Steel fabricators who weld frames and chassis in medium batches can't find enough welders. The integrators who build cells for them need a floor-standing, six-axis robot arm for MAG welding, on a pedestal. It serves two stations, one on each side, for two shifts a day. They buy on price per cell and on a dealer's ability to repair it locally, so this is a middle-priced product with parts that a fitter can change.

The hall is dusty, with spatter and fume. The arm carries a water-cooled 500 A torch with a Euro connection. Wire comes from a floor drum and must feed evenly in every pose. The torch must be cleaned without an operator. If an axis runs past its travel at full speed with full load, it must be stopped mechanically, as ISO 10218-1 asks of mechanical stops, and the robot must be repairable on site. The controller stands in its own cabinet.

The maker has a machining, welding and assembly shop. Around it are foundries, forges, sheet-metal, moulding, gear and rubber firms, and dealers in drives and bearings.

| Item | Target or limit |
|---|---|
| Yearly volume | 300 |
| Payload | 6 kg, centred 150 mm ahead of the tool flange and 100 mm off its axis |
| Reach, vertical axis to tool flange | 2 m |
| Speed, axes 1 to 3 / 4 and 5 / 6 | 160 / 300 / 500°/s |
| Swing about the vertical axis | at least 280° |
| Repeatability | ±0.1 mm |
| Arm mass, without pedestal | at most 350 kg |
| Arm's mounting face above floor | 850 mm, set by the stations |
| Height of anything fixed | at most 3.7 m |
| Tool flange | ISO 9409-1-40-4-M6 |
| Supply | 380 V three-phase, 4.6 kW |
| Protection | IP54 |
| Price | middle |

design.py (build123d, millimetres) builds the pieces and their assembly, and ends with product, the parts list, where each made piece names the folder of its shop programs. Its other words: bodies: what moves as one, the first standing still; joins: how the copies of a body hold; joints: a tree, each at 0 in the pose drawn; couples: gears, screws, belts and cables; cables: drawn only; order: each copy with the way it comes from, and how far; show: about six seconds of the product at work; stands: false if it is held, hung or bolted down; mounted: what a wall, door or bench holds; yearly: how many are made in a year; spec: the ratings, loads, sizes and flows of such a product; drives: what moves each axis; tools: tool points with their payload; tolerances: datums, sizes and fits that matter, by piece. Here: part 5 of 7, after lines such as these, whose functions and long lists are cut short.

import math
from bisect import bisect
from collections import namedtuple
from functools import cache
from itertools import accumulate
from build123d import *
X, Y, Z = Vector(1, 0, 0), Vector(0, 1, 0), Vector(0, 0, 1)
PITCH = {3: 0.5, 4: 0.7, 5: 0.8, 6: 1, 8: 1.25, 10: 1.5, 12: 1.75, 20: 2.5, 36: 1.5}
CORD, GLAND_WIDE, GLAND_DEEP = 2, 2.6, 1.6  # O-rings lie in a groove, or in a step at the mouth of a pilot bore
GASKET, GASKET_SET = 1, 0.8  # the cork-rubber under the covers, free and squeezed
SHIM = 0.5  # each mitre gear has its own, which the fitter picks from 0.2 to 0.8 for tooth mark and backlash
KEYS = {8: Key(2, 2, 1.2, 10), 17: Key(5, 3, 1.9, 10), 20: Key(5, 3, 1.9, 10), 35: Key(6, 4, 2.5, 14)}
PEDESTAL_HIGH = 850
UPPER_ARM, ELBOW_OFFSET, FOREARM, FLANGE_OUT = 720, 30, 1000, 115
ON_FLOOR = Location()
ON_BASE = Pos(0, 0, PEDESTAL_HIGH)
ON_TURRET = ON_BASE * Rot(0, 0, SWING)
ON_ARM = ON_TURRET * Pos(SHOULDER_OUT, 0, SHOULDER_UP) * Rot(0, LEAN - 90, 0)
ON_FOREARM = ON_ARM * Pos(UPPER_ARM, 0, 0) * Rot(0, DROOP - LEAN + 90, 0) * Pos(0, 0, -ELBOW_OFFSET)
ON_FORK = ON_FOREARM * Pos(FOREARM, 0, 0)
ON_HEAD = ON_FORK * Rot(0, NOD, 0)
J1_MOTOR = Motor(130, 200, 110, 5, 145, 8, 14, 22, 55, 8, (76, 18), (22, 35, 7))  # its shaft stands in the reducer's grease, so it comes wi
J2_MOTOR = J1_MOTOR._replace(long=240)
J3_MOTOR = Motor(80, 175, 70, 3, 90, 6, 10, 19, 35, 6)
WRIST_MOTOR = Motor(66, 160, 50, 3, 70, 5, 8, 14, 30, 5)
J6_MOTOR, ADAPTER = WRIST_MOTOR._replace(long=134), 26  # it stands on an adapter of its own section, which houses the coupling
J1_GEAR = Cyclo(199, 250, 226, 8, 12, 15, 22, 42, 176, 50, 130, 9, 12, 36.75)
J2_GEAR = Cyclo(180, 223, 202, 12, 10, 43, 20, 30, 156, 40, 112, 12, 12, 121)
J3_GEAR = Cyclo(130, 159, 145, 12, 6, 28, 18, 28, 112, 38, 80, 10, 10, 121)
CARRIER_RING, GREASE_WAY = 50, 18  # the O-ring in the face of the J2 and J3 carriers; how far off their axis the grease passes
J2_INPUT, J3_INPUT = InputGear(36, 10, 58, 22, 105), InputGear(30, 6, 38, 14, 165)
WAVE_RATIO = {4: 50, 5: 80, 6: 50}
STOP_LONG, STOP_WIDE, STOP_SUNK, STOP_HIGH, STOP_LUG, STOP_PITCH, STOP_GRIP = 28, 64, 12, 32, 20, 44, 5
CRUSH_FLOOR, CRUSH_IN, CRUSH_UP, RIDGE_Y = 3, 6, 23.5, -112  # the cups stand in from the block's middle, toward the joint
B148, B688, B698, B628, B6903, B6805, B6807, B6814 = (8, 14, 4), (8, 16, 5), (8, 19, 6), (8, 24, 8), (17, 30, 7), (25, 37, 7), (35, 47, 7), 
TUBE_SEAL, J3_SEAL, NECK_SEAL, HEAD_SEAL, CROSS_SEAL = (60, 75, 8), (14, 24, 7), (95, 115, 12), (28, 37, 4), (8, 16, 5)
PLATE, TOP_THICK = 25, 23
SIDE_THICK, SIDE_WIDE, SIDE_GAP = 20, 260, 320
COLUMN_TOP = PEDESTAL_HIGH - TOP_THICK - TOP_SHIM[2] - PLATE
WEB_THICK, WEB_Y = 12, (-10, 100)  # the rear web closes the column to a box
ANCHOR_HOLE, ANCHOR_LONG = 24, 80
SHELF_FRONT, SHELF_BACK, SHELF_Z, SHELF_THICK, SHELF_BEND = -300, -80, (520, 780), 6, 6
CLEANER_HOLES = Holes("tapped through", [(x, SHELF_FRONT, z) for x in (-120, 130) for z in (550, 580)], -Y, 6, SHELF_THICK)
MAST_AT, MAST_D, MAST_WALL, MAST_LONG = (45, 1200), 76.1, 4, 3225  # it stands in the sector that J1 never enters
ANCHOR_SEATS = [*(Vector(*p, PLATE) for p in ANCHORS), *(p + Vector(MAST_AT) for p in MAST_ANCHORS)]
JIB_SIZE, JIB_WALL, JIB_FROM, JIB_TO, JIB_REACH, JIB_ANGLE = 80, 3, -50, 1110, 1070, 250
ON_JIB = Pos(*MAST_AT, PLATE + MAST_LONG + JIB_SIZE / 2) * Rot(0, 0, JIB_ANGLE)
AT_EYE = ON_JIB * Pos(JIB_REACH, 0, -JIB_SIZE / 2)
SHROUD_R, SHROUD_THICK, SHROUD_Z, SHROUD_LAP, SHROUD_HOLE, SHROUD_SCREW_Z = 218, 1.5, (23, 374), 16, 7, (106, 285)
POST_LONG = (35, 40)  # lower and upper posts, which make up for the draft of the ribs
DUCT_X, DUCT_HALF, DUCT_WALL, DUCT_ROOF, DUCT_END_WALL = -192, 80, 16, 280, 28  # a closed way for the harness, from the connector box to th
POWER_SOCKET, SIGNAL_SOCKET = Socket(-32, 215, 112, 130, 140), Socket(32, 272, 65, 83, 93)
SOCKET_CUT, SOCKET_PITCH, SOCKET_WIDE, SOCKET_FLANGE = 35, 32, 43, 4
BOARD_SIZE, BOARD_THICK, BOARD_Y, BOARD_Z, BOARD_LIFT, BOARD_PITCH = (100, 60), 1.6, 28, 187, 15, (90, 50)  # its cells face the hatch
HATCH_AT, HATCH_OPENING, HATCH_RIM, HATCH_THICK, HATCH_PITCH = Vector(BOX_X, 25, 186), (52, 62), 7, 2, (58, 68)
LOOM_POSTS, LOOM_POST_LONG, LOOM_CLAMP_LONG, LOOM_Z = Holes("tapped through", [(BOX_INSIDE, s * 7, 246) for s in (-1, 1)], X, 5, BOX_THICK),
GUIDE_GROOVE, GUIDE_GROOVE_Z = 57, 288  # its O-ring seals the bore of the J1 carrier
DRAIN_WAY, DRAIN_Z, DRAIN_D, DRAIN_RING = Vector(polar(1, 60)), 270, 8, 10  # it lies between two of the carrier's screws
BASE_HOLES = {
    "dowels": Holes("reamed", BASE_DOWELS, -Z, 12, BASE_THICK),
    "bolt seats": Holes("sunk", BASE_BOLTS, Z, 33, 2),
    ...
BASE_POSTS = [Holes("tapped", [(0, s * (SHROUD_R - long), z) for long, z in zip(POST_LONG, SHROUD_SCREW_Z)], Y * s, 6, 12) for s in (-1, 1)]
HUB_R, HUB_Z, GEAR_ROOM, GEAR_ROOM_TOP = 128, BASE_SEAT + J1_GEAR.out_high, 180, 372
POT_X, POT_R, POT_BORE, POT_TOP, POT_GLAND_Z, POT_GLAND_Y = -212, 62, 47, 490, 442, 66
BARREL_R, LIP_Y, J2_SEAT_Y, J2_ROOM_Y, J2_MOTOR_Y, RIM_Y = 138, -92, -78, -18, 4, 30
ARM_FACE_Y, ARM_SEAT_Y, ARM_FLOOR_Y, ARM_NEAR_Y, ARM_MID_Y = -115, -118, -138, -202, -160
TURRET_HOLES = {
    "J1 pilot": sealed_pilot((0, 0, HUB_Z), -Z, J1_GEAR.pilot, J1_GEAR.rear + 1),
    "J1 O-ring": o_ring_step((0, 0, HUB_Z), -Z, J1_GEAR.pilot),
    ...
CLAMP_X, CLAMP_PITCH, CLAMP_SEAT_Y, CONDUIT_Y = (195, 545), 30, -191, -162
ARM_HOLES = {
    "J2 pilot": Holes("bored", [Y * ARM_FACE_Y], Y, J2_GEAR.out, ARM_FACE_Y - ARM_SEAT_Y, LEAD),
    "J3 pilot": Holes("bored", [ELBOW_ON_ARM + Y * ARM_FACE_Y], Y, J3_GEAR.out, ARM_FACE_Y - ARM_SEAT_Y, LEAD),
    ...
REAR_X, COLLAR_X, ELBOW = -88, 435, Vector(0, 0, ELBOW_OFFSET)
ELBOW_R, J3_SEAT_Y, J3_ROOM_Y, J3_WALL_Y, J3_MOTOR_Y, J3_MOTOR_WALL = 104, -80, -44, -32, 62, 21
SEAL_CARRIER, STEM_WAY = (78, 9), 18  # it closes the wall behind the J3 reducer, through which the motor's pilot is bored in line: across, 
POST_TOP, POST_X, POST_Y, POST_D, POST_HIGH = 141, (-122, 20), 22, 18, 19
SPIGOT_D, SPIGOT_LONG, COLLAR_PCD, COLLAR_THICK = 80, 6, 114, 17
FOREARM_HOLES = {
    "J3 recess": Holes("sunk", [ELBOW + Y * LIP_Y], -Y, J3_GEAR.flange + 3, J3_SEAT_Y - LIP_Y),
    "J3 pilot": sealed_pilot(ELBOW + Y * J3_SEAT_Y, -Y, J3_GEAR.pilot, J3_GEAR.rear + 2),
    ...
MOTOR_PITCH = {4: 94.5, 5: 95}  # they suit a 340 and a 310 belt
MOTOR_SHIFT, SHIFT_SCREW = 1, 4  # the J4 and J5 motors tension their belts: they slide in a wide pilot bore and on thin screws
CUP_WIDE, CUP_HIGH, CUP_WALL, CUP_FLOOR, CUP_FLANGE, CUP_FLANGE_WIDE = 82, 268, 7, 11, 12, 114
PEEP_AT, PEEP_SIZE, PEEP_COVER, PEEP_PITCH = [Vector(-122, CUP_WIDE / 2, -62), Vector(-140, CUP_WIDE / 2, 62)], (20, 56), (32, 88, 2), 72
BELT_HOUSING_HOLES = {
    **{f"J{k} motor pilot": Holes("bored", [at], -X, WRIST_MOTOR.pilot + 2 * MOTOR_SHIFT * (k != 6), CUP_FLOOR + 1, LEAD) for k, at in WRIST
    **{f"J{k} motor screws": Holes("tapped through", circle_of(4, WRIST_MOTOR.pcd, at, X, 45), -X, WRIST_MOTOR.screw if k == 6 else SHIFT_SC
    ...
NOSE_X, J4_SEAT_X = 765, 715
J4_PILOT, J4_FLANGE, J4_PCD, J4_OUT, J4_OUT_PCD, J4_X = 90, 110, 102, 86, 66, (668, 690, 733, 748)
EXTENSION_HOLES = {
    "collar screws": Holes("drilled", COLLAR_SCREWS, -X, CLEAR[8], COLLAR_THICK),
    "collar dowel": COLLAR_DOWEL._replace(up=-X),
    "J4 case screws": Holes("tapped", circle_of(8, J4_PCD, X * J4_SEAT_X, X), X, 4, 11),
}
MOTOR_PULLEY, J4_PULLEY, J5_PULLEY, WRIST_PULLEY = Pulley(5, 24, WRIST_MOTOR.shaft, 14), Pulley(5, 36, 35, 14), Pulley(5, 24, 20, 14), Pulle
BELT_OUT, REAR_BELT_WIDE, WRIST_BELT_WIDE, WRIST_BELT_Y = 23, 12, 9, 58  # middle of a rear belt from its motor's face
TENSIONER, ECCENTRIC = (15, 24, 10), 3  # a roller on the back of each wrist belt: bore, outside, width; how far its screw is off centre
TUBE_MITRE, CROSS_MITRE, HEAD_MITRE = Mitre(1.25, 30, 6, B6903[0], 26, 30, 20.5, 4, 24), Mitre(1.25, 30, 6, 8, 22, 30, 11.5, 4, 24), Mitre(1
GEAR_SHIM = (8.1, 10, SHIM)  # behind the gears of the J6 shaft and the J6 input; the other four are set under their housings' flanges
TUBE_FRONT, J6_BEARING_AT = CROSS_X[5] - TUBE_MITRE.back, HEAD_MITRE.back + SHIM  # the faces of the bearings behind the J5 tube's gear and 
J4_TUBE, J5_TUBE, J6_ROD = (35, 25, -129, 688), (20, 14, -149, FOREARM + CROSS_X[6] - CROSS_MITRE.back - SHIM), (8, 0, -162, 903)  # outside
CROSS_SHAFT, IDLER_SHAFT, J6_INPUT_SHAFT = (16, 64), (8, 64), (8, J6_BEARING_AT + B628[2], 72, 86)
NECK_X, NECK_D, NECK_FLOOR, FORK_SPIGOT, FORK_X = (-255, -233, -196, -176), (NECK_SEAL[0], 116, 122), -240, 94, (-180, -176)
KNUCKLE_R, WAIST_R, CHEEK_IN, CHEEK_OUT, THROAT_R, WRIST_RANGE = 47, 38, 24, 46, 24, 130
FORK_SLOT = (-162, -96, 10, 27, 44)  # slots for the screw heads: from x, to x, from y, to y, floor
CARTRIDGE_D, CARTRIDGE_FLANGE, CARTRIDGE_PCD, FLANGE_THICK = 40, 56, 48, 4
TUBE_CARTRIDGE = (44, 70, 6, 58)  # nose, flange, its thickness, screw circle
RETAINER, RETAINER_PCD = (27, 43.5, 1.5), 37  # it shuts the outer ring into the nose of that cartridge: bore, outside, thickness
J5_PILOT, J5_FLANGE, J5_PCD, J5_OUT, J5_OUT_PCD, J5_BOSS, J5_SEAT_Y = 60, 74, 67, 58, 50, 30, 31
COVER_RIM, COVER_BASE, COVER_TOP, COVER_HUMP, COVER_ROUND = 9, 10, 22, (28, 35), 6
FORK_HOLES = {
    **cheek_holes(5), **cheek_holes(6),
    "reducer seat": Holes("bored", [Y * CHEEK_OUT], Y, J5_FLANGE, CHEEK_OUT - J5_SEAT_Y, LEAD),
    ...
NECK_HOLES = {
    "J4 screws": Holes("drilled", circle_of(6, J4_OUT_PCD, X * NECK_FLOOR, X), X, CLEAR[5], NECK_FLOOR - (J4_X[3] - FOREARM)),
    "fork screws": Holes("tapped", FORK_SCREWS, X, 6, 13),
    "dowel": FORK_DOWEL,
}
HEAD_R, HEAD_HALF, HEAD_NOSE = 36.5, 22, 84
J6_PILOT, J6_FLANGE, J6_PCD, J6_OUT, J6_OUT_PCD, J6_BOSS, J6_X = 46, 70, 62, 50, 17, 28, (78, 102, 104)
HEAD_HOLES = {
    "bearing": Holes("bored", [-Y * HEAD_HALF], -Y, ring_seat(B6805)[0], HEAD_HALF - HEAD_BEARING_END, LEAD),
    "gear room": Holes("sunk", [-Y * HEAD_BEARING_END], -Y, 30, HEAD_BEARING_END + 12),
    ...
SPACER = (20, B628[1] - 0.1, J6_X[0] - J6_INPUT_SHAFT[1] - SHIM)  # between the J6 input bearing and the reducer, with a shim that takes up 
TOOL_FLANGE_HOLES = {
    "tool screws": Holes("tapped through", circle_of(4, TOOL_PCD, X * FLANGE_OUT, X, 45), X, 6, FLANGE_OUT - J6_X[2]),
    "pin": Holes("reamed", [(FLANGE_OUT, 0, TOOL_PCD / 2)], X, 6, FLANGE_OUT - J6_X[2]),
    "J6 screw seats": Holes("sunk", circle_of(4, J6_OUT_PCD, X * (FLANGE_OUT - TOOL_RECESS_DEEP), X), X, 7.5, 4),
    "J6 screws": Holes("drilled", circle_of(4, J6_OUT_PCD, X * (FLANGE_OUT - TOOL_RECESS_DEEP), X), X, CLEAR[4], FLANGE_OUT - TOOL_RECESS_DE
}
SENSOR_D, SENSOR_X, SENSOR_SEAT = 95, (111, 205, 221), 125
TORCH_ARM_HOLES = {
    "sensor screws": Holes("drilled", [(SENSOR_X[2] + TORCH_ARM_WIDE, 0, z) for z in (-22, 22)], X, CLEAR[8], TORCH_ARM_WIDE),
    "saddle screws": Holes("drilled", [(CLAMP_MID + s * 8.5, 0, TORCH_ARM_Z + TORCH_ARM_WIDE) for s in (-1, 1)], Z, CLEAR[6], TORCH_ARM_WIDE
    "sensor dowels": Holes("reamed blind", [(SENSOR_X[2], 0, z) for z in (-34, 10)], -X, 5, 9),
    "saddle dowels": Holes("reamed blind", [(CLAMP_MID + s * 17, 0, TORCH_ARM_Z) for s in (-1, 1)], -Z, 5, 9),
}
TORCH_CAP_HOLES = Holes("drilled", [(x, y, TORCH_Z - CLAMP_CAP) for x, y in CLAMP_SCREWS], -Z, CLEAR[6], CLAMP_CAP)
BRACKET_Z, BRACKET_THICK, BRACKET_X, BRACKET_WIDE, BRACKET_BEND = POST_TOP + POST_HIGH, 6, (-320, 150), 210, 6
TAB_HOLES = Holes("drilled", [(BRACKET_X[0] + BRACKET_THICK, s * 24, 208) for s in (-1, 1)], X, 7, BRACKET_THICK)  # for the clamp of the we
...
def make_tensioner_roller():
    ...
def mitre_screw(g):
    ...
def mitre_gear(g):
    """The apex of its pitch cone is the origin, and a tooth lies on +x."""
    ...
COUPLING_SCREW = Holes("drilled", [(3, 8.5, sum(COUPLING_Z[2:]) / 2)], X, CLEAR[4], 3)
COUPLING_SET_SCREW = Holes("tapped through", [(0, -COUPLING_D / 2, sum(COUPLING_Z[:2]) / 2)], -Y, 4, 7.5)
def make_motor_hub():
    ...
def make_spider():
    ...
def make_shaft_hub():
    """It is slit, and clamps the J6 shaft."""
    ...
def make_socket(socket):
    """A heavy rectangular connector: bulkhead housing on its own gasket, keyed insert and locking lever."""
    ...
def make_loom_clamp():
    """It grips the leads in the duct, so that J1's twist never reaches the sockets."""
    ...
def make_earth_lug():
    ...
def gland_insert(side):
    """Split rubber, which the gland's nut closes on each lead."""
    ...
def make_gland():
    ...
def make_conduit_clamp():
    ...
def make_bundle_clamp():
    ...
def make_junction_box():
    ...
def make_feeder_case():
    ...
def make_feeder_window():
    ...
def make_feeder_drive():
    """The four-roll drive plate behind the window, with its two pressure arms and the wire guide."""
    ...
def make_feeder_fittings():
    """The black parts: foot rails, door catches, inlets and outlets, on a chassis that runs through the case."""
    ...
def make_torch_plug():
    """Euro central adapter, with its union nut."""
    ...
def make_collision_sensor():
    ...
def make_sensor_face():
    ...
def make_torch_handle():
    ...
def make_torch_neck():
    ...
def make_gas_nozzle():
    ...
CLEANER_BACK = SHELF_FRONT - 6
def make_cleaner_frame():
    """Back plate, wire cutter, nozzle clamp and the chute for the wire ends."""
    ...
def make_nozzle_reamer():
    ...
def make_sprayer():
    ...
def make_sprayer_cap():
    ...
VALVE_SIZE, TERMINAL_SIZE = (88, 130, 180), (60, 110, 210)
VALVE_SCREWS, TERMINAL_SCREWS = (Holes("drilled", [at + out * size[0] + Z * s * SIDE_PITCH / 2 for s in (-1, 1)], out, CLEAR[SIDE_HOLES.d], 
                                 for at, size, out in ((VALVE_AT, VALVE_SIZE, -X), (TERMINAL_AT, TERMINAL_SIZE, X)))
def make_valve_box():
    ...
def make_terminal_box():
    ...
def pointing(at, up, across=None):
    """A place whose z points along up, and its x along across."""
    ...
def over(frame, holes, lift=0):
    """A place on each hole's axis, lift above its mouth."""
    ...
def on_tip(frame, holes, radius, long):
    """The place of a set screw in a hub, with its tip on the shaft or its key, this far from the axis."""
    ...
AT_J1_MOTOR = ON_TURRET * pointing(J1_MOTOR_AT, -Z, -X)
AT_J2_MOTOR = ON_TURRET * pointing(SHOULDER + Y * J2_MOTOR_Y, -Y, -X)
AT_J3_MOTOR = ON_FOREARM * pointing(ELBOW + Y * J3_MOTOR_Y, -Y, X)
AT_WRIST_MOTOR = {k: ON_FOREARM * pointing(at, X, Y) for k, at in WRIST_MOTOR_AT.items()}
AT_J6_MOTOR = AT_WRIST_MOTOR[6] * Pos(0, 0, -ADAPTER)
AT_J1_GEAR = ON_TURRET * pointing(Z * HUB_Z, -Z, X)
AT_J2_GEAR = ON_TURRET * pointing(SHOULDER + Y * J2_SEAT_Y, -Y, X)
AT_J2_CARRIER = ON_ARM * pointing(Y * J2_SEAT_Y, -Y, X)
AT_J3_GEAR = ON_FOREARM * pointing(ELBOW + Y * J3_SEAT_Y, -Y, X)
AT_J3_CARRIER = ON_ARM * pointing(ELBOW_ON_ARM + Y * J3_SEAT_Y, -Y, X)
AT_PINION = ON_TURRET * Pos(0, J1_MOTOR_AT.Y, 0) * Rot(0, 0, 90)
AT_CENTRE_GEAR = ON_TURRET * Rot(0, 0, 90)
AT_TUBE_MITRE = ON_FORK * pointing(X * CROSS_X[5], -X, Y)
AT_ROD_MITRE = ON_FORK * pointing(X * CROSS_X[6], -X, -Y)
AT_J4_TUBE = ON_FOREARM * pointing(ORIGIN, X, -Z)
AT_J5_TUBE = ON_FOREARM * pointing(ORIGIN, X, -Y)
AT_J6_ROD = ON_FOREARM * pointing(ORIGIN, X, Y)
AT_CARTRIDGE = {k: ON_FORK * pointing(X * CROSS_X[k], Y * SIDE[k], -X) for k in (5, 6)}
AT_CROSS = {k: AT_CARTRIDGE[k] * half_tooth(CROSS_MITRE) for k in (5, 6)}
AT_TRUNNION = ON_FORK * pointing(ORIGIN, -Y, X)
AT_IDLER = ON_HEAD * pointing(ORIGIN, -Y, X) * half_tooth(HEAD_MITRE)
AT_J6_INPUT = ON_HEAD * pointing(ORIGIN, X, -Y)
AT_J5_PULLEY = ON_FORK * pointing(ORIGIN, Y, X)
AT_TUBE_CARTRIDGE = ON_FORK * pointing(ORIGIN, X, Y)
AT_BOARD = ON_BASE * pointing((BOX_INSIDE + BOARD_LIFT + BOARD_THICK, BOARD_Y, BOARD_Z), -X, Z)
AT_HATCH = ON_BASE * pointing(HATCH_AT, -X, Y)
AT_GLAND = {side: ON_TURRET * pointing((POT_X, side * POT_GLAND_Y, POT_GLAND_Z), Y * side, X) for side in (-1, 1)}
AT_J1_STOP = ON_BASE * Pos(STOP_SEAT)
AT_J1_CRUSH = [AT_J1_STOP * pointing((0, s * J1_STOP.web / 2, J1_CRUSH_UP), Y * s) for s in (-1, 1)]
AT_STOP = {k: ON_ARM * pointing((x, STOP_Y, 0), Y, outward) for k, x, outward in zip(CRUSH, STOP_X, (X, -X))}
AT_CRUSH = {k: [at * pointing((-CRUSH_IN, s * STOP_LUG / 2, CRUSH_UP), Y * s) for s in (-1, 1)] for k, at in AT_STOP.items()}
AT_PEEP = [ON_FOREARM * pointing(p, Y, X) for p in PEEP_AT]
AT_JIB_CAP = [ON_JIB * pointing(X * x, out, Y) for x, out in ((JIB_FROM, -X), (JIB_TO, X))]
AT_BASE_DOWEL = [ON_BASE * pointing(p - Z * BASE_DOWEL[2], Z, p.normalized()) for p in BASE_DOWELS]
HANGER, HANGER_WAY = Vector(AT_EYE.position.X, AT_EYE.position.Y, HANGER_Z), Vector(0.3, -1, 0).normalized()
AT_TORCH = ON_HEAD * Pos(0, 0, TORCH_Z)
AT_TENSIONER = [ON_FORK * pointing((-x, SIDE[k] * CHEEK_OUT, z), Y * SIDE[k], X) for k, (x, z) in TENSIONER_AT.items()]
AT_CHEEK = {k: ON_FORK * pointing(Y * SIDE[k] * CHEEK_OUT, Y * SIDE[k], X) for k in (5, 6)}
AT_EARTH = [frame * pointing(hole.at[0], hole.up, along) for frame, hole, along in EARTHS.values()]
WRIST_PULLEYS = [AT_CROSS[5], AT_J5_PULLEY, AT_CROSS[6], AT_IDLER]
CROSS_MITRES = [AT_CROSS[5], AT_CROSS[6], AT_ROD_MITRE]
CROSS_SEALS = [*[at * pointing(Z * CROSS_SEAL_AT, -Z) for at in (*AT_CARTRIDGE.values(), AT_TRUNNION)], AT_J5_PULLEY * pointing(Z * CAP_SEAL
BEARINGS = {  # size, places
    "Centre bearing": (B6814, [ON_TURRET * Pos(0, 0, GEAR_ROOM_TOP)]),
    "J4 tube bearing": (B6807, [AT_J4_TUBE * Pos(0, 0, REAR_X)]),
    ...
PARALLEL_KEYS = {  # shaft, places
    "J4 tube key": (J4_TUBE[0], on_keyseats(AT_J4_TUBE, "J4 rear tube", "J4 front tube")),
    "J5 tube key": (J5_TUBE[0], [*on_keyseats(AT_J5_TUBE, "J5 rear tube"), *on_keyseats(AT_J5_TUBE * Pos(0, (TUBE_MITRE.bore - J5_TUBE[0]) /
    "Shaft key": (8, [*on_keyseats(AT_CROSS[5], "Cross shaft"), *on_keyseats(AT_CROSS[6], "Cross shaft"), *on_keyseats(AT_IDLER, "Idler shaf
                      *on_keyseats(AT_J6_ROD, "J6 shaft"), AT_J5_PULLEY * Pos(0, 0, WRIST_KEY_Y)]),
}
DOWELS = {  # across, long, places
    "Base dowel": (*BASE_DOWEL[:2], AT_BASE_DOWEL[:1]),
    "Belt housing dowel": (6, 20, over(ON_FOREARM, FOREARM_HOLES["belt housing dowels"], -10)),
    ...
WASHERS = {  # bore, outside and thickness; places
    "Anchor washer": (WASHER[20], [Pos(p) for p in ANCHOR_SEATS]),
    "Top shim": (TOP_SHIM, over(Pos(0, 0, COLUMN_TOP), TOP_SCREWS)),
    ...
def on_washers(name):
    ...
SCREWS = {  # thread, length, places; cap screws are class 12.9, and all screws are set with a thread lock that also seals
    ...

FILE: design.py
    "Arm stop screw": (8, 20, over(ON_ARM, ARM_HOLES["stops"], STOP_GRIP)),
    "Crush cup screw": (CRUSH_THREAD.d, 12, [at * Pos(0, 0, CRUSH_FLOOR) for places in AT_CRUSH.values() for at in places]),
    "Conduit clamp screw": (5, 20, over(ON_ARM, ARM_HOLES["clamp screws"])),
    "J3 case screw": (6, 30, over(AT_J3_GEAR, case_holes(J3_GEAR))),
    "J3 motor screw": (6, 20, over(AT_J3_MOTOR, motor_holes(J3_MOTOR))),
    "Junction box screw": (6, 16, over(ON_FOREARM, FOREARM_HOLES["junction screws"], 6)),
    "Belt housing screw": (6, 25, over(ON_FOREARM, FOREARM_HOLES["belt housing screws"], CUP_FLANGE - 1)),
    "Belt motor screw": (SHIFT_SCREW, 16, on_washers("Belt motor washer")),
    "Window screw": (4, 10, over(ON_FOREARM, BELT_HOUSING_HOLES["cover screws"], GASKET_SET + PEEP_COVER[2])),
    "J6 motor screw": (5, 45, over(AT_J6_MOTOR, motor_holes(J6_MOTOR))),
    "Coupling screw": (4, 10, over(AT_J6_MOTOR, COUPLING_SCREW)),
    "Collar screw": (8, 35, over(ON_FOREARM, FOREARM_HOLES["collar screws"], COLLAR_THICK)),
    "J4 case screw": (4, 25, over(ON_FOREARM, EXTENSION_HOLES["J4 case screws"], J4_X[2] - J4_SEAT_X)),
    "Neck screw": (5, 20, over(ON_FORK, NECK_HOLES["J4 screws"])),
    "Fork screw": (6, 25, over(ON_FORK, NECK_HOLES["fork screws"], FORK_SLOT[0] - FORK_X[1])),
    "Tube cartridge screw": (4, 14, over(ON_FORK, FORK_HOLES["cartridge screws"], TUBE_CARTRIDGE[2])),
    "Retainer screw": (3, 8, over(AT_TUBE_CARTRIDGE, RETAINER_SCREWS, RETAINER[2])),
    "J5 case screw": (3, 25, over(ON_FORK, FORK_HOLES["reducer screws"], FLANGE_TOP - J5_SEAT_Y)),
    "Far cheek screw": (3, 10, over(ON_FORK, FORK_HOLES["J5 cartridge screws"], FLANGE_THICK)),
    "Near cheek screw": (3, 10, [p for name in ("trunnion screws", "J6 cartridge screws") for p in over(ON_FORK, FORK_HOLES[name], FLANGE_THICK)]),
    "Tensioner screw": (3, 20, [p for k in (5, 6) for p in over(ON_FORK, FORK_HOLES[f"J{k} tensioner screw"], ECCENTRIC_GRIP)]),
    "Cover screw": (3, 14, [p for k in (5, 6) for p in over(ON_FORK, FORK_HOLES[f"J{k} cover screws"], GASKET_SET + COVER_BASE - 3.5)]),
    "Head screw": (5, 45, over(ON_HEAD, HEAD_HOLES["J5 screws"], -HEAD_HOLES["J5 screw seats"].depth)),
    "J6 case screw": (3, 25, over(ON_HEAD, HEAD_HOLES["J6 screws"], J6_X[1] - HEAD_NOSE)),
    "Tool flange screw": (4, 10, over(ON_HEAD, TOOL_FLANGE_HOLES["J6 screws"], -TOOL_FLANGE_HOLES["J6 screw seats"].depth)),
    "Sensor screw": (6, 20, over(ON_HEAD, TOOL_FLANGE_HOLES["tool screws"], SENSOR_SEAT - FLANGE_OUT)),
    "Torch arm screw": (8, 45, over(ON_HEAD, TORCH_ARM_HOLES["sensor screws"])),
    "Saddle screw": (6, 40, over(ON_HEAD, TORCH_ARM_HOLES["saddle screws"])),
    "Torch cap screw": (6, 40, over(ON_HEAD, TORCH_CAP_HOLES)),
    "Bracket screw": (6, 40, over(ON_FOREARM, POST_HOLES)),
    "Feeder screw": (6, 14, over(ON_FOREARM, FEEDER_SCREWS, FEEDER_RAIL)),
    "Bundle clamp screw": (6, 16, over(ON_FOREARM, TAB_HOLES)),
    "Box screw": (5, 40, over(ON_BASE, BOX_HOLES["screws"], -BOX_HOLES["screw seats"].depth)),
    "Socket screw": (4, 10, [p for socket in (POWER_SOCKET, SIGNAL_SOCKET) for p in over(ON_BASE, socket_screws(socket), SOCKET_FLANGE)]),
    "Board screw": (3, 6, over(ON_BASE, BOX_HOLES["board spacers"], BOARD_LIFT + BOARD_THICK)),
    "Hatch screw": (3, 10, over(ON_BASE, BOX_HOLES["hatch screws"], GASKET_SET + HATCH_THICK)),
    "Cleaner screw": (6, 12, over(ON_FLOOR, CLEANER_HOLES, SHELF_FRONT - CLEANER_BACK)),
    "Valve box screw": (8, 25, over(ON_FLOOR, VALVE_SCREWS, 8 - VALVE_SIZE[0])),
    "Terminal box screw": (8, 25, over(ON_FLOOR, TERMINAL_SCREWS, 8 - TERMINAL_SIZE[0])),
}
SET_SCREWS = {  # each hub has a key; its set screw only keeps it from sliding
    "Pinion set screw": (6, 8, [on_tip(AT_PINION, PINION_SCREW, J1_MOTOR.shaft / 2, 8)]),
    "Input gear set screw": (5, 5, [on_tip(at, input_screw(m, gear), m.shaft / 2, 5) for at, m, gear in ((AT_J2_MOTOR, J2_MOTOR, J2_INPUT), (AT_J3_MOTOR, J3_MOTOR, J3_INPUT))]),
    "Motor pulley set screw": (5, 6, [on_tip(AT_WRIST_MOTOR[k], PULLEY_SCREWS["Motor pulley"], WRIST_MOTOR.shaft / 2, 6) for k in (4, 5)]),
    "Coupling set screw": (4, 6, [on_tip(AT_J6_MOTOR, COUPLING_SET_SCREW, J6_MOTOR.shaft / 2, 6)]),
    "Tube set screw": (5, 5, [on_tip(AT_J4_TUBE, holes, key_top(J4_TUBE[0]), 5) for holes in (J4_SOCKET_SCREW, PULLEY_SCREWS["J4 pulley"])]),
    "J5 pulley set screw": (4, 4, [on_tip(AT_J5_TUBE, PULLEY_SCREWS["J5 pulley"], key_top(J5_TUBE[0]), 4)]),
    "Mitre set screw": (4, 4, [on_tip(at, mitre_screw(g), key_top(g.bore), 4) for at, g in ((AT_TUBE_MITRE, TUBE_MITRE), *[(at, CROSS_MITRE) for at in CROSS_MITRES])]),
    "Wrist pulley set screw": (3, 4, [on_tip(at, PULLEY_SCREWS["Wrist pulley"], key_top(WRIST_PULLEY.bore), 4) for at in WRIST_PULLEYS]),
    "Head set screw": (3, 3, [on_tip(at, holes, key_top(HEAD_MITRE.bore), 3) for at, holes in ((AT_IDLER, mitre_screw(HEAD_MITRE)), (AT_J6_INPUT, mitre_screw(HEAD_MITRE)), (AT_J6_INPUT, J6_HUB_SCREW))]),
    "Wrist grease plug": (6, 6, [*over(ON_FORK, FORK_HOLES["grease plug"]), *over(ON_HEAD, HEAD_HOLES["grease plug"], -0.5)]),
    "Grease plug": (8, 8, [*[p for name in ("J1 grease inlet", "J1 grease vent", "J2 grease inlet") for p in over(ON_TURRET, TURRET_HOLES[name])],
                           *[ON_ARM * pointing((x, ARM_FLOOR_Y, 0), -Y) for x in (0, UPPER_ARM)], *over(ON_FOREARM, FOREARM_HOLES["J3 grease inlet"], -2), *over(ON_BASE, BASE_HOLES["drain"], -1)]),
}
O_RINGS = {
    "Harness tube O-ring": (GUIDE_GROOVE, [ON_BASE * Pos(0, 0, GUIDE_GROOVE_Z)]),
    "Drain O-ring": (DRAIN_RING, over(ON_BASE, BASE_HOLES["drain O-ring"], -GLAND_DEEP / 2)),
    "Carrier O-ring": (CARRIER_RING, [ON_ARM * pointing((x, ARM_SEAT_Y + GLAND_DEEP / 2, 0), Y) for x in (0, UPPER_ARM)]),
    "J1 O-ring": (J1_GEAR.pilot, over(ON_TURRET, TURRET_HOLES["J1 O-ring"], -GLAND_DEEP / 2)),
    "Motor O-ring": (J1_MOTOR.pilot, [p for k in (1, 2) for p in over(ON_TURRET, TURRET_HOLES[f"J{k} motor O-ring"], -GLAND_DEEP / 2)]),
    "J2 O-ring": (J2_GEAR.pilot, over(ON_TURRET, TURRET_HOLES["J2 O-ring"], -GLAND_DEEP / 2)),
    "J3 O-ring": (J3_GEAR.pilot, over(ON_FOREARM, FOREARM_HOLES["J3 O-ring"], -GLAND_DEEP / 2)),
    "Wrist O-ring": (FORK_SPIGOT, [ON_FORK * pointing(X * (FORK_X[1] - GLAND_DEEP / 2), X)]),
}


def screws(name):
    d, long, places = SCREWS[name]
    return [place * cap_screw(d, long) for place in places]


def set_screws(name):
    d, long, places = SET_SCREWS[name]
    return [place * set_screw(d, long) for place in places]


def keys(name):
    d, places = PARALLEL_KEYS[name]
    return [place * parallel_key(d) for place in places]


def dowels(name):
    d, long, places = DOWELS[name]
    return [place * dowel(d, long) for place in places]


def washers(name):
    size, places = WASHERS[name]
    return [place * ring(*size) for place in places]


def o_rings(name):
    bore, places = O_RINGS[name]
    return [place * o_ring(bore) for place in places]


def rings(name, which):
    size, places = BEARINGS[name]
    return [place * which(size) for place in places]


def copies(piece, places):
    return [place * piece for place in places]


if __name__ == "__main__":
    wrist_motors = [AT_WRIST_MOTOR[k] for k in (4, 5)]
    assembly = Compound(children=[
        make_foot_plate(),  # Foot plate-1
        *copies(make_side_plate(), [pointing((x, 0, PLATE), X, Y) for x in (-SIDE_GAP / 2 - SIDE_THICK, SIDE_GAP / 2)]),  # Side plate
        *copies(make_web(), [pointing((0, y + WEB_THICK, PLATE), -Y, X) for y in WEB_Y]),  # Web
        Pos(0, 0, COLUMN_TOP) * make_column_cap(),  # Column cap-1
        Pos(0, 0, PEDESTAL_HIGH - TOP_THICK) * make_top_plate(),  # Top plate-1
        make_cleaner_bracket(),  # Cleaner bracket-1
        make_cleaner_frame(),  # Wire cutter-1
        make_nozzle_reamer(),  # Nozzle reamer-1
        make_sprayer(),  # Sprayer-1
        make_sprayer_cap(),  # Sprayer cap-1
        make_valve_box(),  # Valve box-1
        make_terminal_box(),  # Terminal box-1
        *screws("Terminal box screw"),  # Terminal box screw
        Pos(*MAST_AT) * make_mast_foot(),  # Mast foot-1
        Pos(*MAST_AT, PLATE) * make_mast(),  # Mast-1
        ON_JIB * make_jib(),  # Jib-1
        *copies(make_jib_cap(), AT_JIB_CAP),  # Jib cap
        AT_EYE * make_eye_bolt(),  # Eye bolt-1
        AT_EYE * Pos(0, 0, JIB_WALL) * nut(10, 16, 8.4),  # Eye nut-1
        AT_EYE * make_balancer(),  # Balancer-1
        pointing(HANGER, Z, HANGER_WAY) * make_bundle_hanger(),  # Bundle hanger-1
        *copies(anchor_rod(), [Pos(p.X, p.Y, ANCHOR_LONG) for p in ANCHOR_SEATS]),  # Anchor
        *copies(nut(20, 30, 18), on_washers("Anchor washer")),  # Anchor nut
        ON_BASE * make_base(),  # Base-1
        AT_BASE_DOWEL[1] * make_diamond_pin(),  # Diamond pin-1

        ON_BASE * Pos(SHROUD_LAP / 2, 0, 0) * make_front_shroud(),  # Front shroud-1
        ON_BASE * Pos(-SHROUD_LAP / 2, 0, 0) * Rot(0, 0, 180) * make_rear_shroud(),  # Rear shroud-1
        *copies(button_screw(12), [ON_BASE * pointing((0, s * (SHROUD_R + 2 * SHROUD_THICK), z), Y * s) for s in (-1, 1) for z in SHROUD_SCREW_Z]),  # Shroud screw
        *copies(hexagon_post(POST, POST_LONG[0]), [over(ON_BASE, holes)[0] for holes in BASE_POSTS]),  # Lower post
        *copies(hexagon_post(POST, POST_LONG[1]), [over(ON_BASE, holes)[1] for holes in BASE_POSTS]),  # Upper post
        ON_BASE * make_connector_box(),  # Connector box-1
        ON_BASE * pointing(X * (DUCT_X - GASKET), X, Y) * make_box_gasket(),  # Box gasket-1
        ON_BASE * make_socket(POWER_SOCKET),  # Power socket-1
        ON_BASE * make_socket(SIGNAL_SOCKET),  # Signal socket-1
        ON_BASE * make_loom_clamp(),  # Loom clamp-1
        *copies(hexagon_post(LOOM_POST, LOOM_POST_LONG), over(ON_BASE, LOOM_POSTS)),  # Loom post
        *copies(hexagon_post(BOARD_SPACER, BOARD_LIFT), over(ON_BASE, BOX_HOLES["board spacers"])),  # Board standoff
        AT_BOARD * make_battery_board(),  # Battery board-1
        AT_HATCH * make_hatch_gasket(),  # Hatch gasket-1
        AT_HATCH * Pos(0, 0, GASKET_SET) * make_battery_hatch(),  # Battery hatch-1
        ON_BASE * make_harness_tube(),  # Harness tube-1
        *copies(make_earth_lug(), AT_EARTH),  # Earth lug
        AT_J1_STOP * make_j1_stop_block(),  # J1 stop block-1
        *copies(make_j1_crush_cup(), AT_J1_CRUSH),  # J1 crush cup
        ON_BASE * make_j1_carrier(),  # J1 carrier-1
        AT_J1_GEAR * cyclo_case(J1_GEAR),  # J1 case-1
        AT_CENTRE_GEAR * make_centre_gear(),  # J1 centre gear-1
        ON_TURRET * make_turret(),  # Turret-1
        ON_TURRET * pointing(Z * (GEAR_ROOM_TOP + B6814[2] + 2 + TUBE_SEAL[2]), -Z) * lip_seal(TUBE_SEAL),  # Harness tube seal-1
        AT_PINION * make_j1_pinion(),  # J1 pinion-1
        AT_J1_MOTOR * motor_case(J1_MOTOR),  # J1 motor stator-1
        AT_J1_MOTOR * motor_rotor(J1_MOTOR),  # J1 motor rotor-1
        AT_J1_MOTOR * motor_bay(J1_MOTOR, 1),  # J1 motor brake-1
        AT_J1_MOTOR * motor_bay(J1_MOTOR, 2),  # J1 motor encoder-1
        AT_J1_MOTOR * Pos(0, 0, J1_MOTOR.pilot_high - J1_MOTOR.seal[2]) * lip_seal(J1_MOTOR.seal),  # J1 motor seal-1
        ON_TURRET * Pos(POT_X, 0, POT_TOP) * make_pot_gasket(),  # Pot gasket-1
        ON_TURRET * Pos(POT_X, 0, 0) * make_pot_cap(),  # Pot cap-1
        *copies(make_gland(), AT_GLAND.values()),  # Conduit gland
        AT_GLAND[-1] * gland_insert(-1),  # Near gland insert-1
        AT_GLAND[1] * gland_insert(1),  # Far gland insert-1
        AT_J2_GEAR * cyclo_case(J2_GEAR),  # J2 case-1
        AT_J2_CARRIER * cyclo_carrier(J2_GEAR, J2_INPUT, J2_SEAT_Y - J2_MOTOR_Y),  # J2 carrier-1
        AT_J2_MOTOR * input_gear(J2_MOTOR, J2_INPUT),  # J2 input gear-1
        AT_J2_MOTOR * motor_case(J2_MOTOR),  # J2 motor stator-1
        AT_J2_MOTOR * motor_rotor(J2_MOTOR),  # J2 motor rotor-1
        AT_J2_MOTOR * motor_bay(J2_MOTOR, 1),  # J2 motor brake-1
        AT_J2_MOTOR * motor_bay(J2_MOTOR, 2),  # J2 motor encoder-1
        AT_J2_MOTOR * Pos(0, 0, J2_MOTOR.pilot_high - J2_MOTOR.seal[2]) * lip_seal(J2_MOTOR.seal),  # J2 motor seal-1
        ON_ARM * make_upper_arm(),  # Upper arm-1
        *copies(make_stop_block(), AT_STOP.values()),  # Stop block
        *copies(make_j2_crush_cup(), AT_CRUSH[2]),  # J2 crush cup
        *copies(make_j3_crush_cup(), AT_CRUSH[3]),  # J3 crush cup
        *copies(make_conduit_clamp(), [ON_ARM * Pos(x, 0, 0) for x in CLAMP_X]),  # Conduit clamp
        AT_J3_GEAR * cyclo_case(J3_GEAR),  # J3 case-1
        AT_J3_CARRIER * cyclo_carrier(J3_GEAR, J3_INPUT, J3_SEAT_Y - J3_MOTOR_Y),  # J3 carrier-1
        AT_J3_MOTOR * input_gear(J3_MOTOR, J3_INPUT),  # J3 input gear-1
        AT_J3_MOTOR * motor_case(J3_MOTOR),  # J3 motor stator-1
        AT_J3_MOTOR * motor_rotor(J3_MOTOR),  # J3 motor rotor-1
        AT_J3_MOTOR * motor_bay(J3_MOTOR, 1),  # J3 motor brake-1
        AT_J3_MOTOR * motor_bay(J3_MOTOR, 2),  # J3 motor encoder-1
        ON_FOREARM * make_forearm_housing(),  # Forearm housing-1
        ON_FOREARM * pointing(ELBOW + Y * (J3_ROOM_Y + SEAL_CARRIER[1]), -Y) * make_j3_seal_carrier(),  # J3 seal carrier-1
        ON_FOREARM * pointing(ELBOW + Y * (J3_ROOM_Y + J3_SEAL[2]), -Y) * lip_seal(J3_SEAL),  # J3 seal-1
        ON_FOREARM * make_junction_box(),  # Junction box-1
        ON_FOREARM * make_belt_housing(),  # Belt housing-1
        *copies(make_window_gasket(), AT_PEEP),  # Window gasket
        *copies(make_window_cover(), [at * Pos(0, 0, GASKET_SET) for at in AT_PEEP]),  # Window cover
        *copies(motor_case(WRIST_MOTOR), wrist_motors),  # Wrist motor stator
        *copies(motor_rotor(WRIST_MOTOR), wrist_motors),  # Wrist motor rotor
        *copies(motor_bay(WRIST_MOTOR, 1), wrist_motors),  # Wrist motor brake
        *copies(motor_bay(WRIST_MOTOR, 2), wrist_motors),  # Wrist motor encoder
        *copies(make_motor_pulley(), wrist_motors),  # Motor pulley
        AT_J6_MOTOR * motor_case(J6_MOTOR),  # J6 motor stator-1
        AT_J6_MOTOR * motor_rotor(J6_MOTOR),  # J6 motor rotor-1
        AT_J6_MOTOR * motor_bay(J6_MOTOR, 1),  # J6 motor brake-1
        AT_J6_MOTOR * motor_bay(J6_MOTOR, 2),  # J6 motor encoder-1
        AT_J6_MOTOR * make_motor_adapter(),  # Motor adapter-1
        AT_J6_MOTOR * make_motor_hub(),  # Coupling motor hub-1
        AT_J6_MOTOR * make_spider(),  # Coupling spider-1
        AT_J6_MOTOR * make_shaft_hub(),  # Coupling shaft hub-1
        AT_J4_TUBE * make_j4_pulley(),  # J4 pulley-1
        AT_J5_TUBE * keyed_pulley("J5 pulley", J5_PULLEY, J5_BELT_X, 1),  # J5 pulley-1
        ON_FOREARM * pointing(X * J4_BELT_X, X, -Z) * belt(J4_PULLEY, MOTOR_PULLEY, MOTOR_PITCH[4], REAR_BELT_WIDE),  # J4 rear belt-1
        ON_FOREARM * pointing(X * J5_BELT_X, X, Z) * belt(J5_PULLEY, MOTOR_PULLEY, MOTOR_PITCH[5], REAR_BELT_WIDE),  # J5 rear belt-1
        AT_J4_TUBE * make_j4_rear_tube(),  # J4 rear tube-1
        AT_J4_TUBE * make_j4_front_tube(),  # J4 front tube-1
        AT_J5_TUBE * make_j5_rear_tube(),  # J5 rear tube-1
        AT_J5_TUBE * make_j5_middle_tube(),  # J5 middle tube-1
        AT_J5_TUBE * make_j5_front_tube(),  # J5 front tube-1
        *copies(make_needle_bearing(), [AT_J4_TUBE * Pos(0, 0, x) for x in J5_BEARINGS.values()]),  # J5 tube needle bearing
        AT_J6_ROD * make_j6_shaft(),  # J6 shaft-1
        ON_FOREARM * make_extension(),  # Extension-1
        ON_FOREARM * make_j4_case(),  # J4 circular spline-1
        ON_FOREARM * make_j4_output(),  # J4 flexspline-1
        AT_J4_TUBE * make_j4_wave_generator(),  # J4 wave generator-1
        ON_FOREARM * pointing(X * (NOSE_X - 1), -X) * lip_seal(NECK_SEAL),  # Neck seal-1
        ON_FORK * make_wrist_neck(),  # Wrist neck-1
        ON_FORK * make_wrist_fork(),  # Wrist fork-1
        AT_TUBE_CARTRIDGE * make_tube_cartridge(),  # Tube cartridge-1
        AT_TUBE_CARTRIDGE * Pos(0, 0, TUBE_SEAT) * make_tube_shim(),  # Tube shim-1
        AT_TUBE_CARTRIDGE * Pos(0, 0, TUBE_FRONT) * make_bearing_retainer(),  # Bearing retainer-1
        *copies(make_cross_cartridge(), AT_CARTRIDGE.values()),  # Cross cartridge
        *copies(make_cross_shim(), [at * Pos(0, 0, CHEEK_OUT) for at in AT_CARTRIDGE.values()]),  # Cross shim
        *copies(ring(*GEAR_SHIM), [AT_ROD_MITRE * Pos(0, 0, CROSS_MITRE.back), AT_J6_INPUT * Pos(0, 0, HEAD_MITRE.back)]),  # Gear shim
        *copies(lip_seal(CROSS_SEAL), CROSS_SEALS),  # Cross seal
        *copies(make_cross_shaft(), AT_CROSS.values()),  # Cross shaft
        AT_TUBE_MITRE * mitre_gear(TUBE_MITRE),  # Tube mitre gear-1
        *copies(mitre_gear(CROSS_MITRE), CROSS_MITRES),  # Cross mitre gear
        *copies(keyed_pulley("Wrist pulley", WRIST_PULLEY, WRIST_BELT_Y, -1, (11, FLANGE_TOP)), WRIST_PULLEYS),  # Wrist pulley
        ON_FORK * pointing(Y * WRIST_BELT_Y, Y, -X) * wrist_belt(5),  # J5 belt-1
        ON_FORK * pointing(-Y * WRIST_BELT_Y, Y, -X) * wrist_belt(6),  # J6 belt-1
        *copies(make_tensioner_eccentric(), AT_TENSIONER),  # Tensioner eccentric
        *copies(make_tensioner_roller(), AT_TENSIONER),  # Tensioner roller
        AT_CHEEK[5] * make_j5_cover_gasket(),  # J5 cover gasket-1
        AT_CHEEK[6] * make_j6_cover_gasket(),  # J6 cover gasket-1
        ON_FORK * Pos(0, CHEEK_OUT + GASKET_SET, 0) * Rot(180, 0, 0) * make_j5_belt_cover(),  # J5 belt cover-1
        ON_FORK * Pos(0, -CHEEK_OUT - GASKET_SET, 0) * make_j6_belt_cover(),  # J6 belt cover-1
        ON_FORK * make_j5_case(),  # J5 circular spline-1
        ON_HEAD * make_j5_output(),  # J5 flexspline-1
        AT_J5_PULLEY * make_j5_wave_generator(),  # J5 wave generator-1
        AT_J5_PULLEY * make_j5_input_cap(),  # J5 input cap-1
        AT_TRUNNION * make_trunnion(),  # Trunnion-1
        AT_TRUNNION * Pos(0, 0, CHEEK_OUT) * make_trunnion_shim(),  # Trunnion shim-1
        AT_IDLER * make_idler_shaft(),  # Idler shaft-1
        *copies(mitre_gear(HEAD_MITRE), [AT_IDLER, AT_J6_INPUT]),  # Head mitre gear
        ON_HEAD * make_wrist_head(),  # Wrist head-1
        ON_HEAD * pointing(-Y * HEAD_HALF, Y) * lip_seal(HEAD_SEAL),  # Head seal-1
        AT_J6_INPUT * Pos(0, 0, J6_INPUT_SHAFT[1]) * ring(*SPACER[:2], SHIM),  # Spacer shim-1
        AT_J6_INPUT * Pos(0, 0, J6_INPUT_SHAFT[1] + SHIM) * make_bearing_spacer(),  # Bearing spacer-1
        AT_J6_INPUT * make_j6_input_shaft(),  # J6 input shaft-1
        ON_HEAD * make_j6_case(),  # J6 circular spline-1
        ON_HEAD * make_j6_output(),  # J6 flexspline-1
        AT_J6_INPUT * make_j6_wave_generator(),  # J6 wave generator-1
        ON_HEAD * make_tool_flange(),  # Tool flange-1
        ON_HEAD * make_collision_sensor(),  # Collision sensor-1
        ON_HEAD * make_sensor_face(),  # Sensor face-1
        ON_HEAD * make_torch_arm(),  # Torch arm-1
        ON_HEAD * make_torch_saddle(),  # Torch saddle-1
        ON_HEAD * make_torch_cap(),  # Torch cap-1
        AT_TORCH * make_torch_handle(),  # Torch handle-1
        AT_TORCH * make_torch_neck(),  # Torch neck-1
        AT_TORCH * make_gas_nozzle(),  # Gas nozzle-1
        *copies(make_feeder_post(), over(ON_FOREARM, POST_HOLES, -BRACKET_THICK - POST_HIGH)),  # Feeder post
        ON_FOREARM * make_feeder_bracket(),  # Feeder bracket-1
        ON_FOREARM * make_bundle_clamp(),  # Bundle clamp-1
        ON_FOREARM * make_feeder_case(),  # Feeder case-1
        ON_FOREARM * make_feeder_window(),  # Feeder window-1
        ON_FOREARM * make_feeder_drive(),  # Feeder drive plate-1
        ON_FOREARM * make_feeder_fittings(),  # Feeder fittings-1
        ON_FOREARM * Pos(0, 0, TORCH_LEAD_Z) * make_torch_plug(),  # Torch plug-1
        *rings("Centre bearing", inner_ring),  # Centre bearing inner ring
        *rings("Centre bearing", outer_ring),  # Centre bearing outer ring
        *rings("J4 tube bearing", inner_ring),  # J4 tube bearing inner ring
        *rings("J4 tube bearing", outer_ring),  # J4 tube bearing outer ring
        *rings("J5 tube front bearing", inner_ring),  # J5 tube front bearing inner ring
        *rings("J5 tube front bearing", outer_ring),  # J5 tube front bearing outer ring
        *rings("J6 shaft bearing", inner_ring),  # J6 shaft bearing inner ring
        *rings("J6 shaft bearing", outer_ring),  # J6 shaft bearing outer ring
        *rings("J6 shaft front bearing", inner_ring),  # J6 shaft front bearing inner ring
        *rings("J6 shaft front bearing", outer_ring),  # J6 shaft front bearing outer ring
        *rings("J5 input bearing", inner_ring),  # J5 input bearing inner ring
        *rings("J5 input bearing", outer_ring),  # J5 input bearing outer ring
        *rings("Cross bearing", inner_ring),  # Cross bearing inner ring
        *rings("Cross bearing", outer_ring),  # Cross bearing outer ring
        *rings("Head bearing", inner_ring),  # Head bearing inner ring
        *rings("Head bearing", outer_ring),  # Head bearing outer ring
        *rings("J6 input bearing", inner_ring),  # J6 input bearing inner ring
        *rings("J6 input bearing", outer_ring),  # J6 input bearing outer ring
        *o_rings("Harness tube O-ring"),  # Harness tube O-ring
        *o_rings("Drain O-ring"),  # Drain O-ring
        *o_rings("Carrier O-ring"),  # Carrier O-ring
        *o_rings("J1 O-ring"),  # J1 O-ring
        *o_rings("Motor O-ring"),  # Motor O-ring
        *o_rings("J2 O-ring"),  # J2 O-ring
        *o_rings("J3 O-ring"),  # J3 O-ring
        *o_rings("Wrist O-ring"),  # Wrist O-ring
        *keys("J4 tube key"),  # J4 tube key
        *keys("J5 tube key"),  # J5 tube key
        *keys("Shaft key"),  # Shaft key
        *dowels("Base dowel"),  # Base dowel
        *dowels("Belt housing dowel"),  # Belt housing dowel
        *dowels("Collar dowel"),  # Collar dowel
        *dowels("Fork dowel"),  # Fork dowel
        *dowels("Tool pin"),  # Tool pin
        *dowels("Torch arm dowel"),  # Torch arm dowel
        *dowels("Index pin"),  # Index pin
        *washers("Anchor washer"),  # Anchor washer
        *washers("Top shim"),  # Top shim
        *washers("J2 carrier washer"),  # J2 carrier washer
        *washers("J3 carrier washer"),  # J3 carrier washer
        *washers("Belt motor washer"),  # Belt motor washer
        *screws("Top plate screw"),  # Top plate screw
        *screws("Base bolt"),  # Base bolt
        *screws("Harness tube screw"),  # Harness tube screw
        *screws("J1 carrier screw"),  # J1 carrier screw
        *screws("J1 stop screw"),  # J1 stop screw
        *screws("J1 cup screw"),  # J1 cup screw
        *screws("Loom clamp screw"),  # Loom clamp screw
        *screws("Earth screw"),  # Earth screw
        *screws("J1 case screw"),  # J1 case screw
        *screws("Main motor screw"),  # Main motor screw
        *screws("J2 case screw"),  # J2 case screw
        *screws("Pot cap screw"),  # Pot cap screw
        *screws("Zero bolt"),  # Zero bolt
        *screws("J2 carrier screw"),  # J2 carrier screw
        *screws("J3 carrier screw"),  # J3 carrier screw
        *screws("Arm stop screw"),  # Arm stop screw
        *screws("Crush cup screw"),  # Crush cup screw
        *screws("Conduit clamp screw"),  # Conduit clamp screw
        *screws("J3 case screw"),  # J3 case screw
        *screws("J3 motor screw"),  # J3 motor screw
        *screws("Junction box screw"),  # Junction box screw
        *screws("Belt housing screw"),  # Belt housing screw
        *screws("Belt motor screw"),  # Belt motor screw
        *screws("Window screw"),  # Window screw
        *screws("J6 motor screw"),  # J6 motor screw
        *screws("Coupling screw"),  # Coupling screw
        *screws("Collar screw"),  # Collar screw
        *screws("J4 case screw"),  # J4 case screw
        *screws("Neck screw"),  # Neck screw
        *screws("Fork screw"),  # Fork screw
        *screws("Tube cartridge screw"),  # Tube cartridge screw
        *screws("Retainer screw"),  # Retainer screw
        *screws("J5 case screw"),  # J5 case screw
        *screws("Far cheek screw"),  # Far cheek screw
        *screws("Near cheek screw"),  # Near cheek screw
        *screws("Tensioner screw"),  # Tensioner screw
        *screws("Cover screw"),  # Cover screw
        *screws("Head screw"),  # Head screw
        *screws("J6 case screw"),  # J6 case screw
        *screws("Tool flange screw"),  # Tool flange screw
        *screws("Sensor screw"),  # Sensor screw
        *screws("Torch arm screw"),  # Torch arm screw
        *screws("Saddle screw"),  # Saddle screw
        *screws("Torch cap screw"),  # Torch cap screw
        *screws("Bracket screw"),  # Bracket screw
        *screws("Feeder screw"),  # Feeder screw
        *screws("Bundle clamp screw"),  # Bundle clamp screw
        *screws("Box screw"),  # Box screw
        *screws("Socket screw"),  # Socket screw
        *screws("Board screw"),  # Board screw
        *screws("Hatch screw"),  # Hatch screw
        *screws("Cleaner screw"),  # Cleaner screw
        *screws("Valve box screw"),  # Valve box screw
        *set_screws("Pinion set screw"),  # Pinion set screw
        *set_screws("Input gear set screw"),  # Input gear set screw
        *set_screws("Motor pulley set screw"),  # Motor pulley set screw
        *set_screws("Coupling set screw"),  # Coupling set screw
        *set_screws("Tube set screw"),  # Tube set screw
        *set_screws("J5 pulley set screw"),  # J5 pulley set screw
        *set_screws("Mitre set screw"),  # Mitre set screw
        *set_screws("Wrist pulley set screw"),  # Wrist pulley set screw
        *set_screws("Head set screw"),  # Head set screw
        *set_screws("Wrist grease plug"),  # Wrist grease plug
        *set_screws("Grease plug"),  # Grease plug
    ])

# ---------------------------------------------------------------- product
RED, WHITE, BLACK = "#9e1f3c paint", "#f1f0e8 paint", "black paint"
IRON, CAST_ALLOY, ALLOY, MILD, SHEET, SHAFT_STEEL = "ductile iron", "aluminium A356", "aluminium 6061-T6", "mild steel S235", "steel DC01", "steel C45"
# The A356 castings leave the foundry solution-treated and aged to T6.
MADE = {
    "Foot plate": (MILD, WHITE), "Side plate": (MILD, WHITE), "Web": (MILD, WHITE), "Top plate": (MILD, WHITE), "Cleaner bracket": (MILD, WHITE),
    "Mast foot": (MILD, WHITE), "Mast": (MILD, WHITE), "Jib": (MILD, WHITE),
    "Base": (IRON, RED), "Front shroud": (SHEET, BLACK), "Rear shroud": (SHEET, BLACK), "Connector box": (ALLOY, BLACK), "Battery board": ("FR4", "green plastic"), "Harness tube": (SHAFT_STEEL, "blackened steel"),
    "Turret": (IRON, RED), "Pot cap": (ALLOY, RED), "J1 pinion": ("alloy steel 42CrMo4", "steel"), "Upper arm": (CAST_ALLOY, RED),
    "Forearm housing": (CAST_ALLOY, RED), "Belt housing": (CAST_ALLOY, RED), "Extension": (CAST_ALLOY, RED),
    **dict.fromkeys(("J4 rear tube", "J4 front tube", "J5 rear tube", "J5 middle tube", "J5 front tube", "J6 shaft"), (SHAFT_STEEL, "steel")),
    "Stop block": (SHAFT_STEEL, "blackened steel"), "Motor adapter": (ALLOY, BLACK), "Window cover": (SHEET, RED), "Bearing spacer": (ALLOY, "aluminium"),
    "Wrist neck": (ALLOY, RED), "Wrist fork": (CAST_ALLOY, RED), "J5 belt cover": (ALLOY, RED), "J6 belt cover": (ALLOY, RED), "Wrist head": (CAST_ALLOY, RED),
    "Tube cartridge": (SHAFT_STEEL, "steel"), "Cross cartridge": (ALLOY, "aluminium"), "Trunnion": (SHAFT_STEEL, "steel"),
    "Cross shaft": (SHAFT_STEEL, "steel"), "Idler shaft": (SHAFT_STEEL, "steel"), "J6 input shaft": (SHAFT_STEEL, "steel"), "Tool flange": ("alloy steel 42CrMo4", "blackened steel"),
    "Torch arm": (ALLOY, "aluminium"), "Torch saddle": (ALLOY, "aluminium"), "Torch cap": (ALLOY, "aluminium"), "Feeder post": (ALLOY, RED), "Feeder bracket": (MILD, BLACK),
    **dict.fromkeys(("Pot gasket", "J5 cover gasket", "J6 cover gasket", "Box gasket", "Window gasket", "Hatch gasket"), ("cork", "black rubber")),  # the cork is bonded with nitrile rubber
    **dict.fromkeys(("Cross shim", "Trunnion shim", "Tube shim", "Bearing retainer"), (SHEET, "steel")), "J5 input cap": (SHAFT_STEEL, "steel"), "J3 seal carrier": (ALLOY, "aluminium"),
    **dict.fromkeys(("J2 crush cup", "J3 crush cup"), (MILD, "blackened steel")), "Battery hatch": (SHEET, BLACK), "Column cap": (MILD, WHITE),
    "J1 stop block": (SHAFT_STEEL, "blackened steel"), "J1 crush cup": (MILD, "blackened steel"),
}
MOTOR_NAMES = {  # name; grams of stator, rotor, brake and encoder
    "J1": ("AC servo motor 2 kW 6.4 N m 3000 rpm, 130 flange, with shaft oil seal, 24 V brake 12 N m, thermal protector and 17-bit absolute encoder", 6200, 2500, 1100, 200),
    "J2": ("AC servo motor 3 kW 9.6 N m 3000 rpm, 130 flange, with shaft oil seal, 24 V brake 16 N m, thermal protector and 17-bit absolute encoder", 8300, 3300, 1200, 200),
    "J3": ("AC servo motor 1 kW 3.2 N m 3000 rpm, 80 flange, with 24 V brake 4 N m, thermal protector and 17-bit absolute encoder", 2200, 900, 500, 100),
    "Wrist": ("AC servo motor 400 W 1.3 N m 3000 rpm, 66 flange, with 24 V brake 1.5 N m, thermal protector and 17-bit absolute encoder", 1100, 400, 300, 60),
    "J6": ("AC servo motor 200 W 0.64 N m 3000 rpm, 66 flange, with 24 V brake 1.5 N m, thermal protector and 17-bit absolute encoder", 800, 260, 300, 60),
}
RV_100C, RV_100N, RV_42N = "hollow cycloidal reducer RV-100C, 36.75:1, with centre gear m2 z82", "cycloidal reducer RV-100N, 121:1, with input gear", "cycloidal reducer RV-42N, 121:1, with input gear"
WAVE = {k: f"{kind} strain wave reducer size {size}, {WAVE_RATIO[k]}:1, with crossed roller bearing" for k, kind, size in ((4, "hollow", 25), (5, "flat", 20), (6, "flat", 17))}
ROLLER = f"eccentric belt tensioner, flanged roller {TENSIONER[1]} x {TENSIONER[2]} on ball bearings"
FEEDER, SENSOR, TORCH, CLEANER = "four-roll robot wire feeder 24 V 80 W", "torch collision sensor with switch", "water-cooled MAG robot torch 500 A", "torch cleaning station"


def female(*patterns):
    return [{"male": False, "d": h.d, "pitch": PITCH[h.d], "from": list(Vector(p)), "to": list(Vector(p) - h.up * h.depth)} for h in patterns for p in h.at]


def male(d, start, end):
    return [{"male": True, "d": d, "pitch": PITCH[d], "from": [0, 0, start], "to": [0, 0, end]}]


def bought(name, grams, material="steel", finish=None, threads=None):
    return {"bought": name, "grams": grams, "material": material, "finish": finish or material, **({"threads": threads} if threads else {})}


def keyed(d):
    return f"bore {d} with keyway {KEYS[d].wide} x {key_top(d) + 0.2 - d / 2:.1f}" if d in KEYS else f"bore {d} with keyway"


def bearing_pieces(name, size):
    code = {B148: "MR148", B688: 688, B698: 698, B628: 628, B6903: 6903, B6805: 6805, B6807: 6807, B6814: 6814}[size]
    listed = {"bought": f"BEARING {code}"} if code not in ("MR148", 628, 6807, 6814) else {"bought": f"sealed ball bearing {code}, {size[0]} x {size[1]} x {size[2]}", "material": "steel", "finish": "steel"}
    return {f"{name} {part} ring": listed for part in ("inner", "outer")}


PIECES = {
    **{name: {"folder": name.lower().replace(" ", "_"), "material": material, "finish": finish} for name, (material, finish) in MADE.items()},
    **{name: {"bought": f"ISO4762 M{d}x{long}"} for name, (d, long, _) in SCREWS.items()},
    **{name: {"bought": f"ISO4026 M{d}x{long}"} for name, (d, long, _) in SET_SCREWS.items()},
    **{name: {"bought": f"ISO2338 {d}x{long}"} for name, (d, long, _) in DOWELS.items()},
    **{name: bought("parallel key DIN 6885 A {0.wide} x {0.high} x {0.long}".format(KEYS[d]), round(0.007 * KEYS[d].wide * KEYS[d].high * KEYS[d].long, 1)) for name, (d, _) in PARALLEL_KEYS.items()},
    **{name: {"bought": f"ORING {bore}x{CORD}"} for name, (bore, _) in O_RINGS.items()},
    **{piece: spec for name, (size, _) in BEARINGS.items() for piece, spec in bearing_pieces(name, size).items()},
    **{f"{name} motor {part}": bought(text, g, "steel", finish) for name, (text, *grams) in MOTOR_NAMES.items()
       for part, g, finish in zip(("stator", "rotor", "brake", "encoder"), grams, (BLACK, "steel", "zinc steel", "green plastic"))},
    **{f"{name} motor seal": bought(MOTOR_NAMES[name][0], 8, "rubber NBR", "black rubber") for name in ("J1", "J2")},
    "Anchor": bought("chemical anchor stud M20", 190, finish="zinc steel", threads=male(20, 0, 10 - ANCHOR_LONG)), "Anchor nut": {"bought": "ISO4032 M20"},
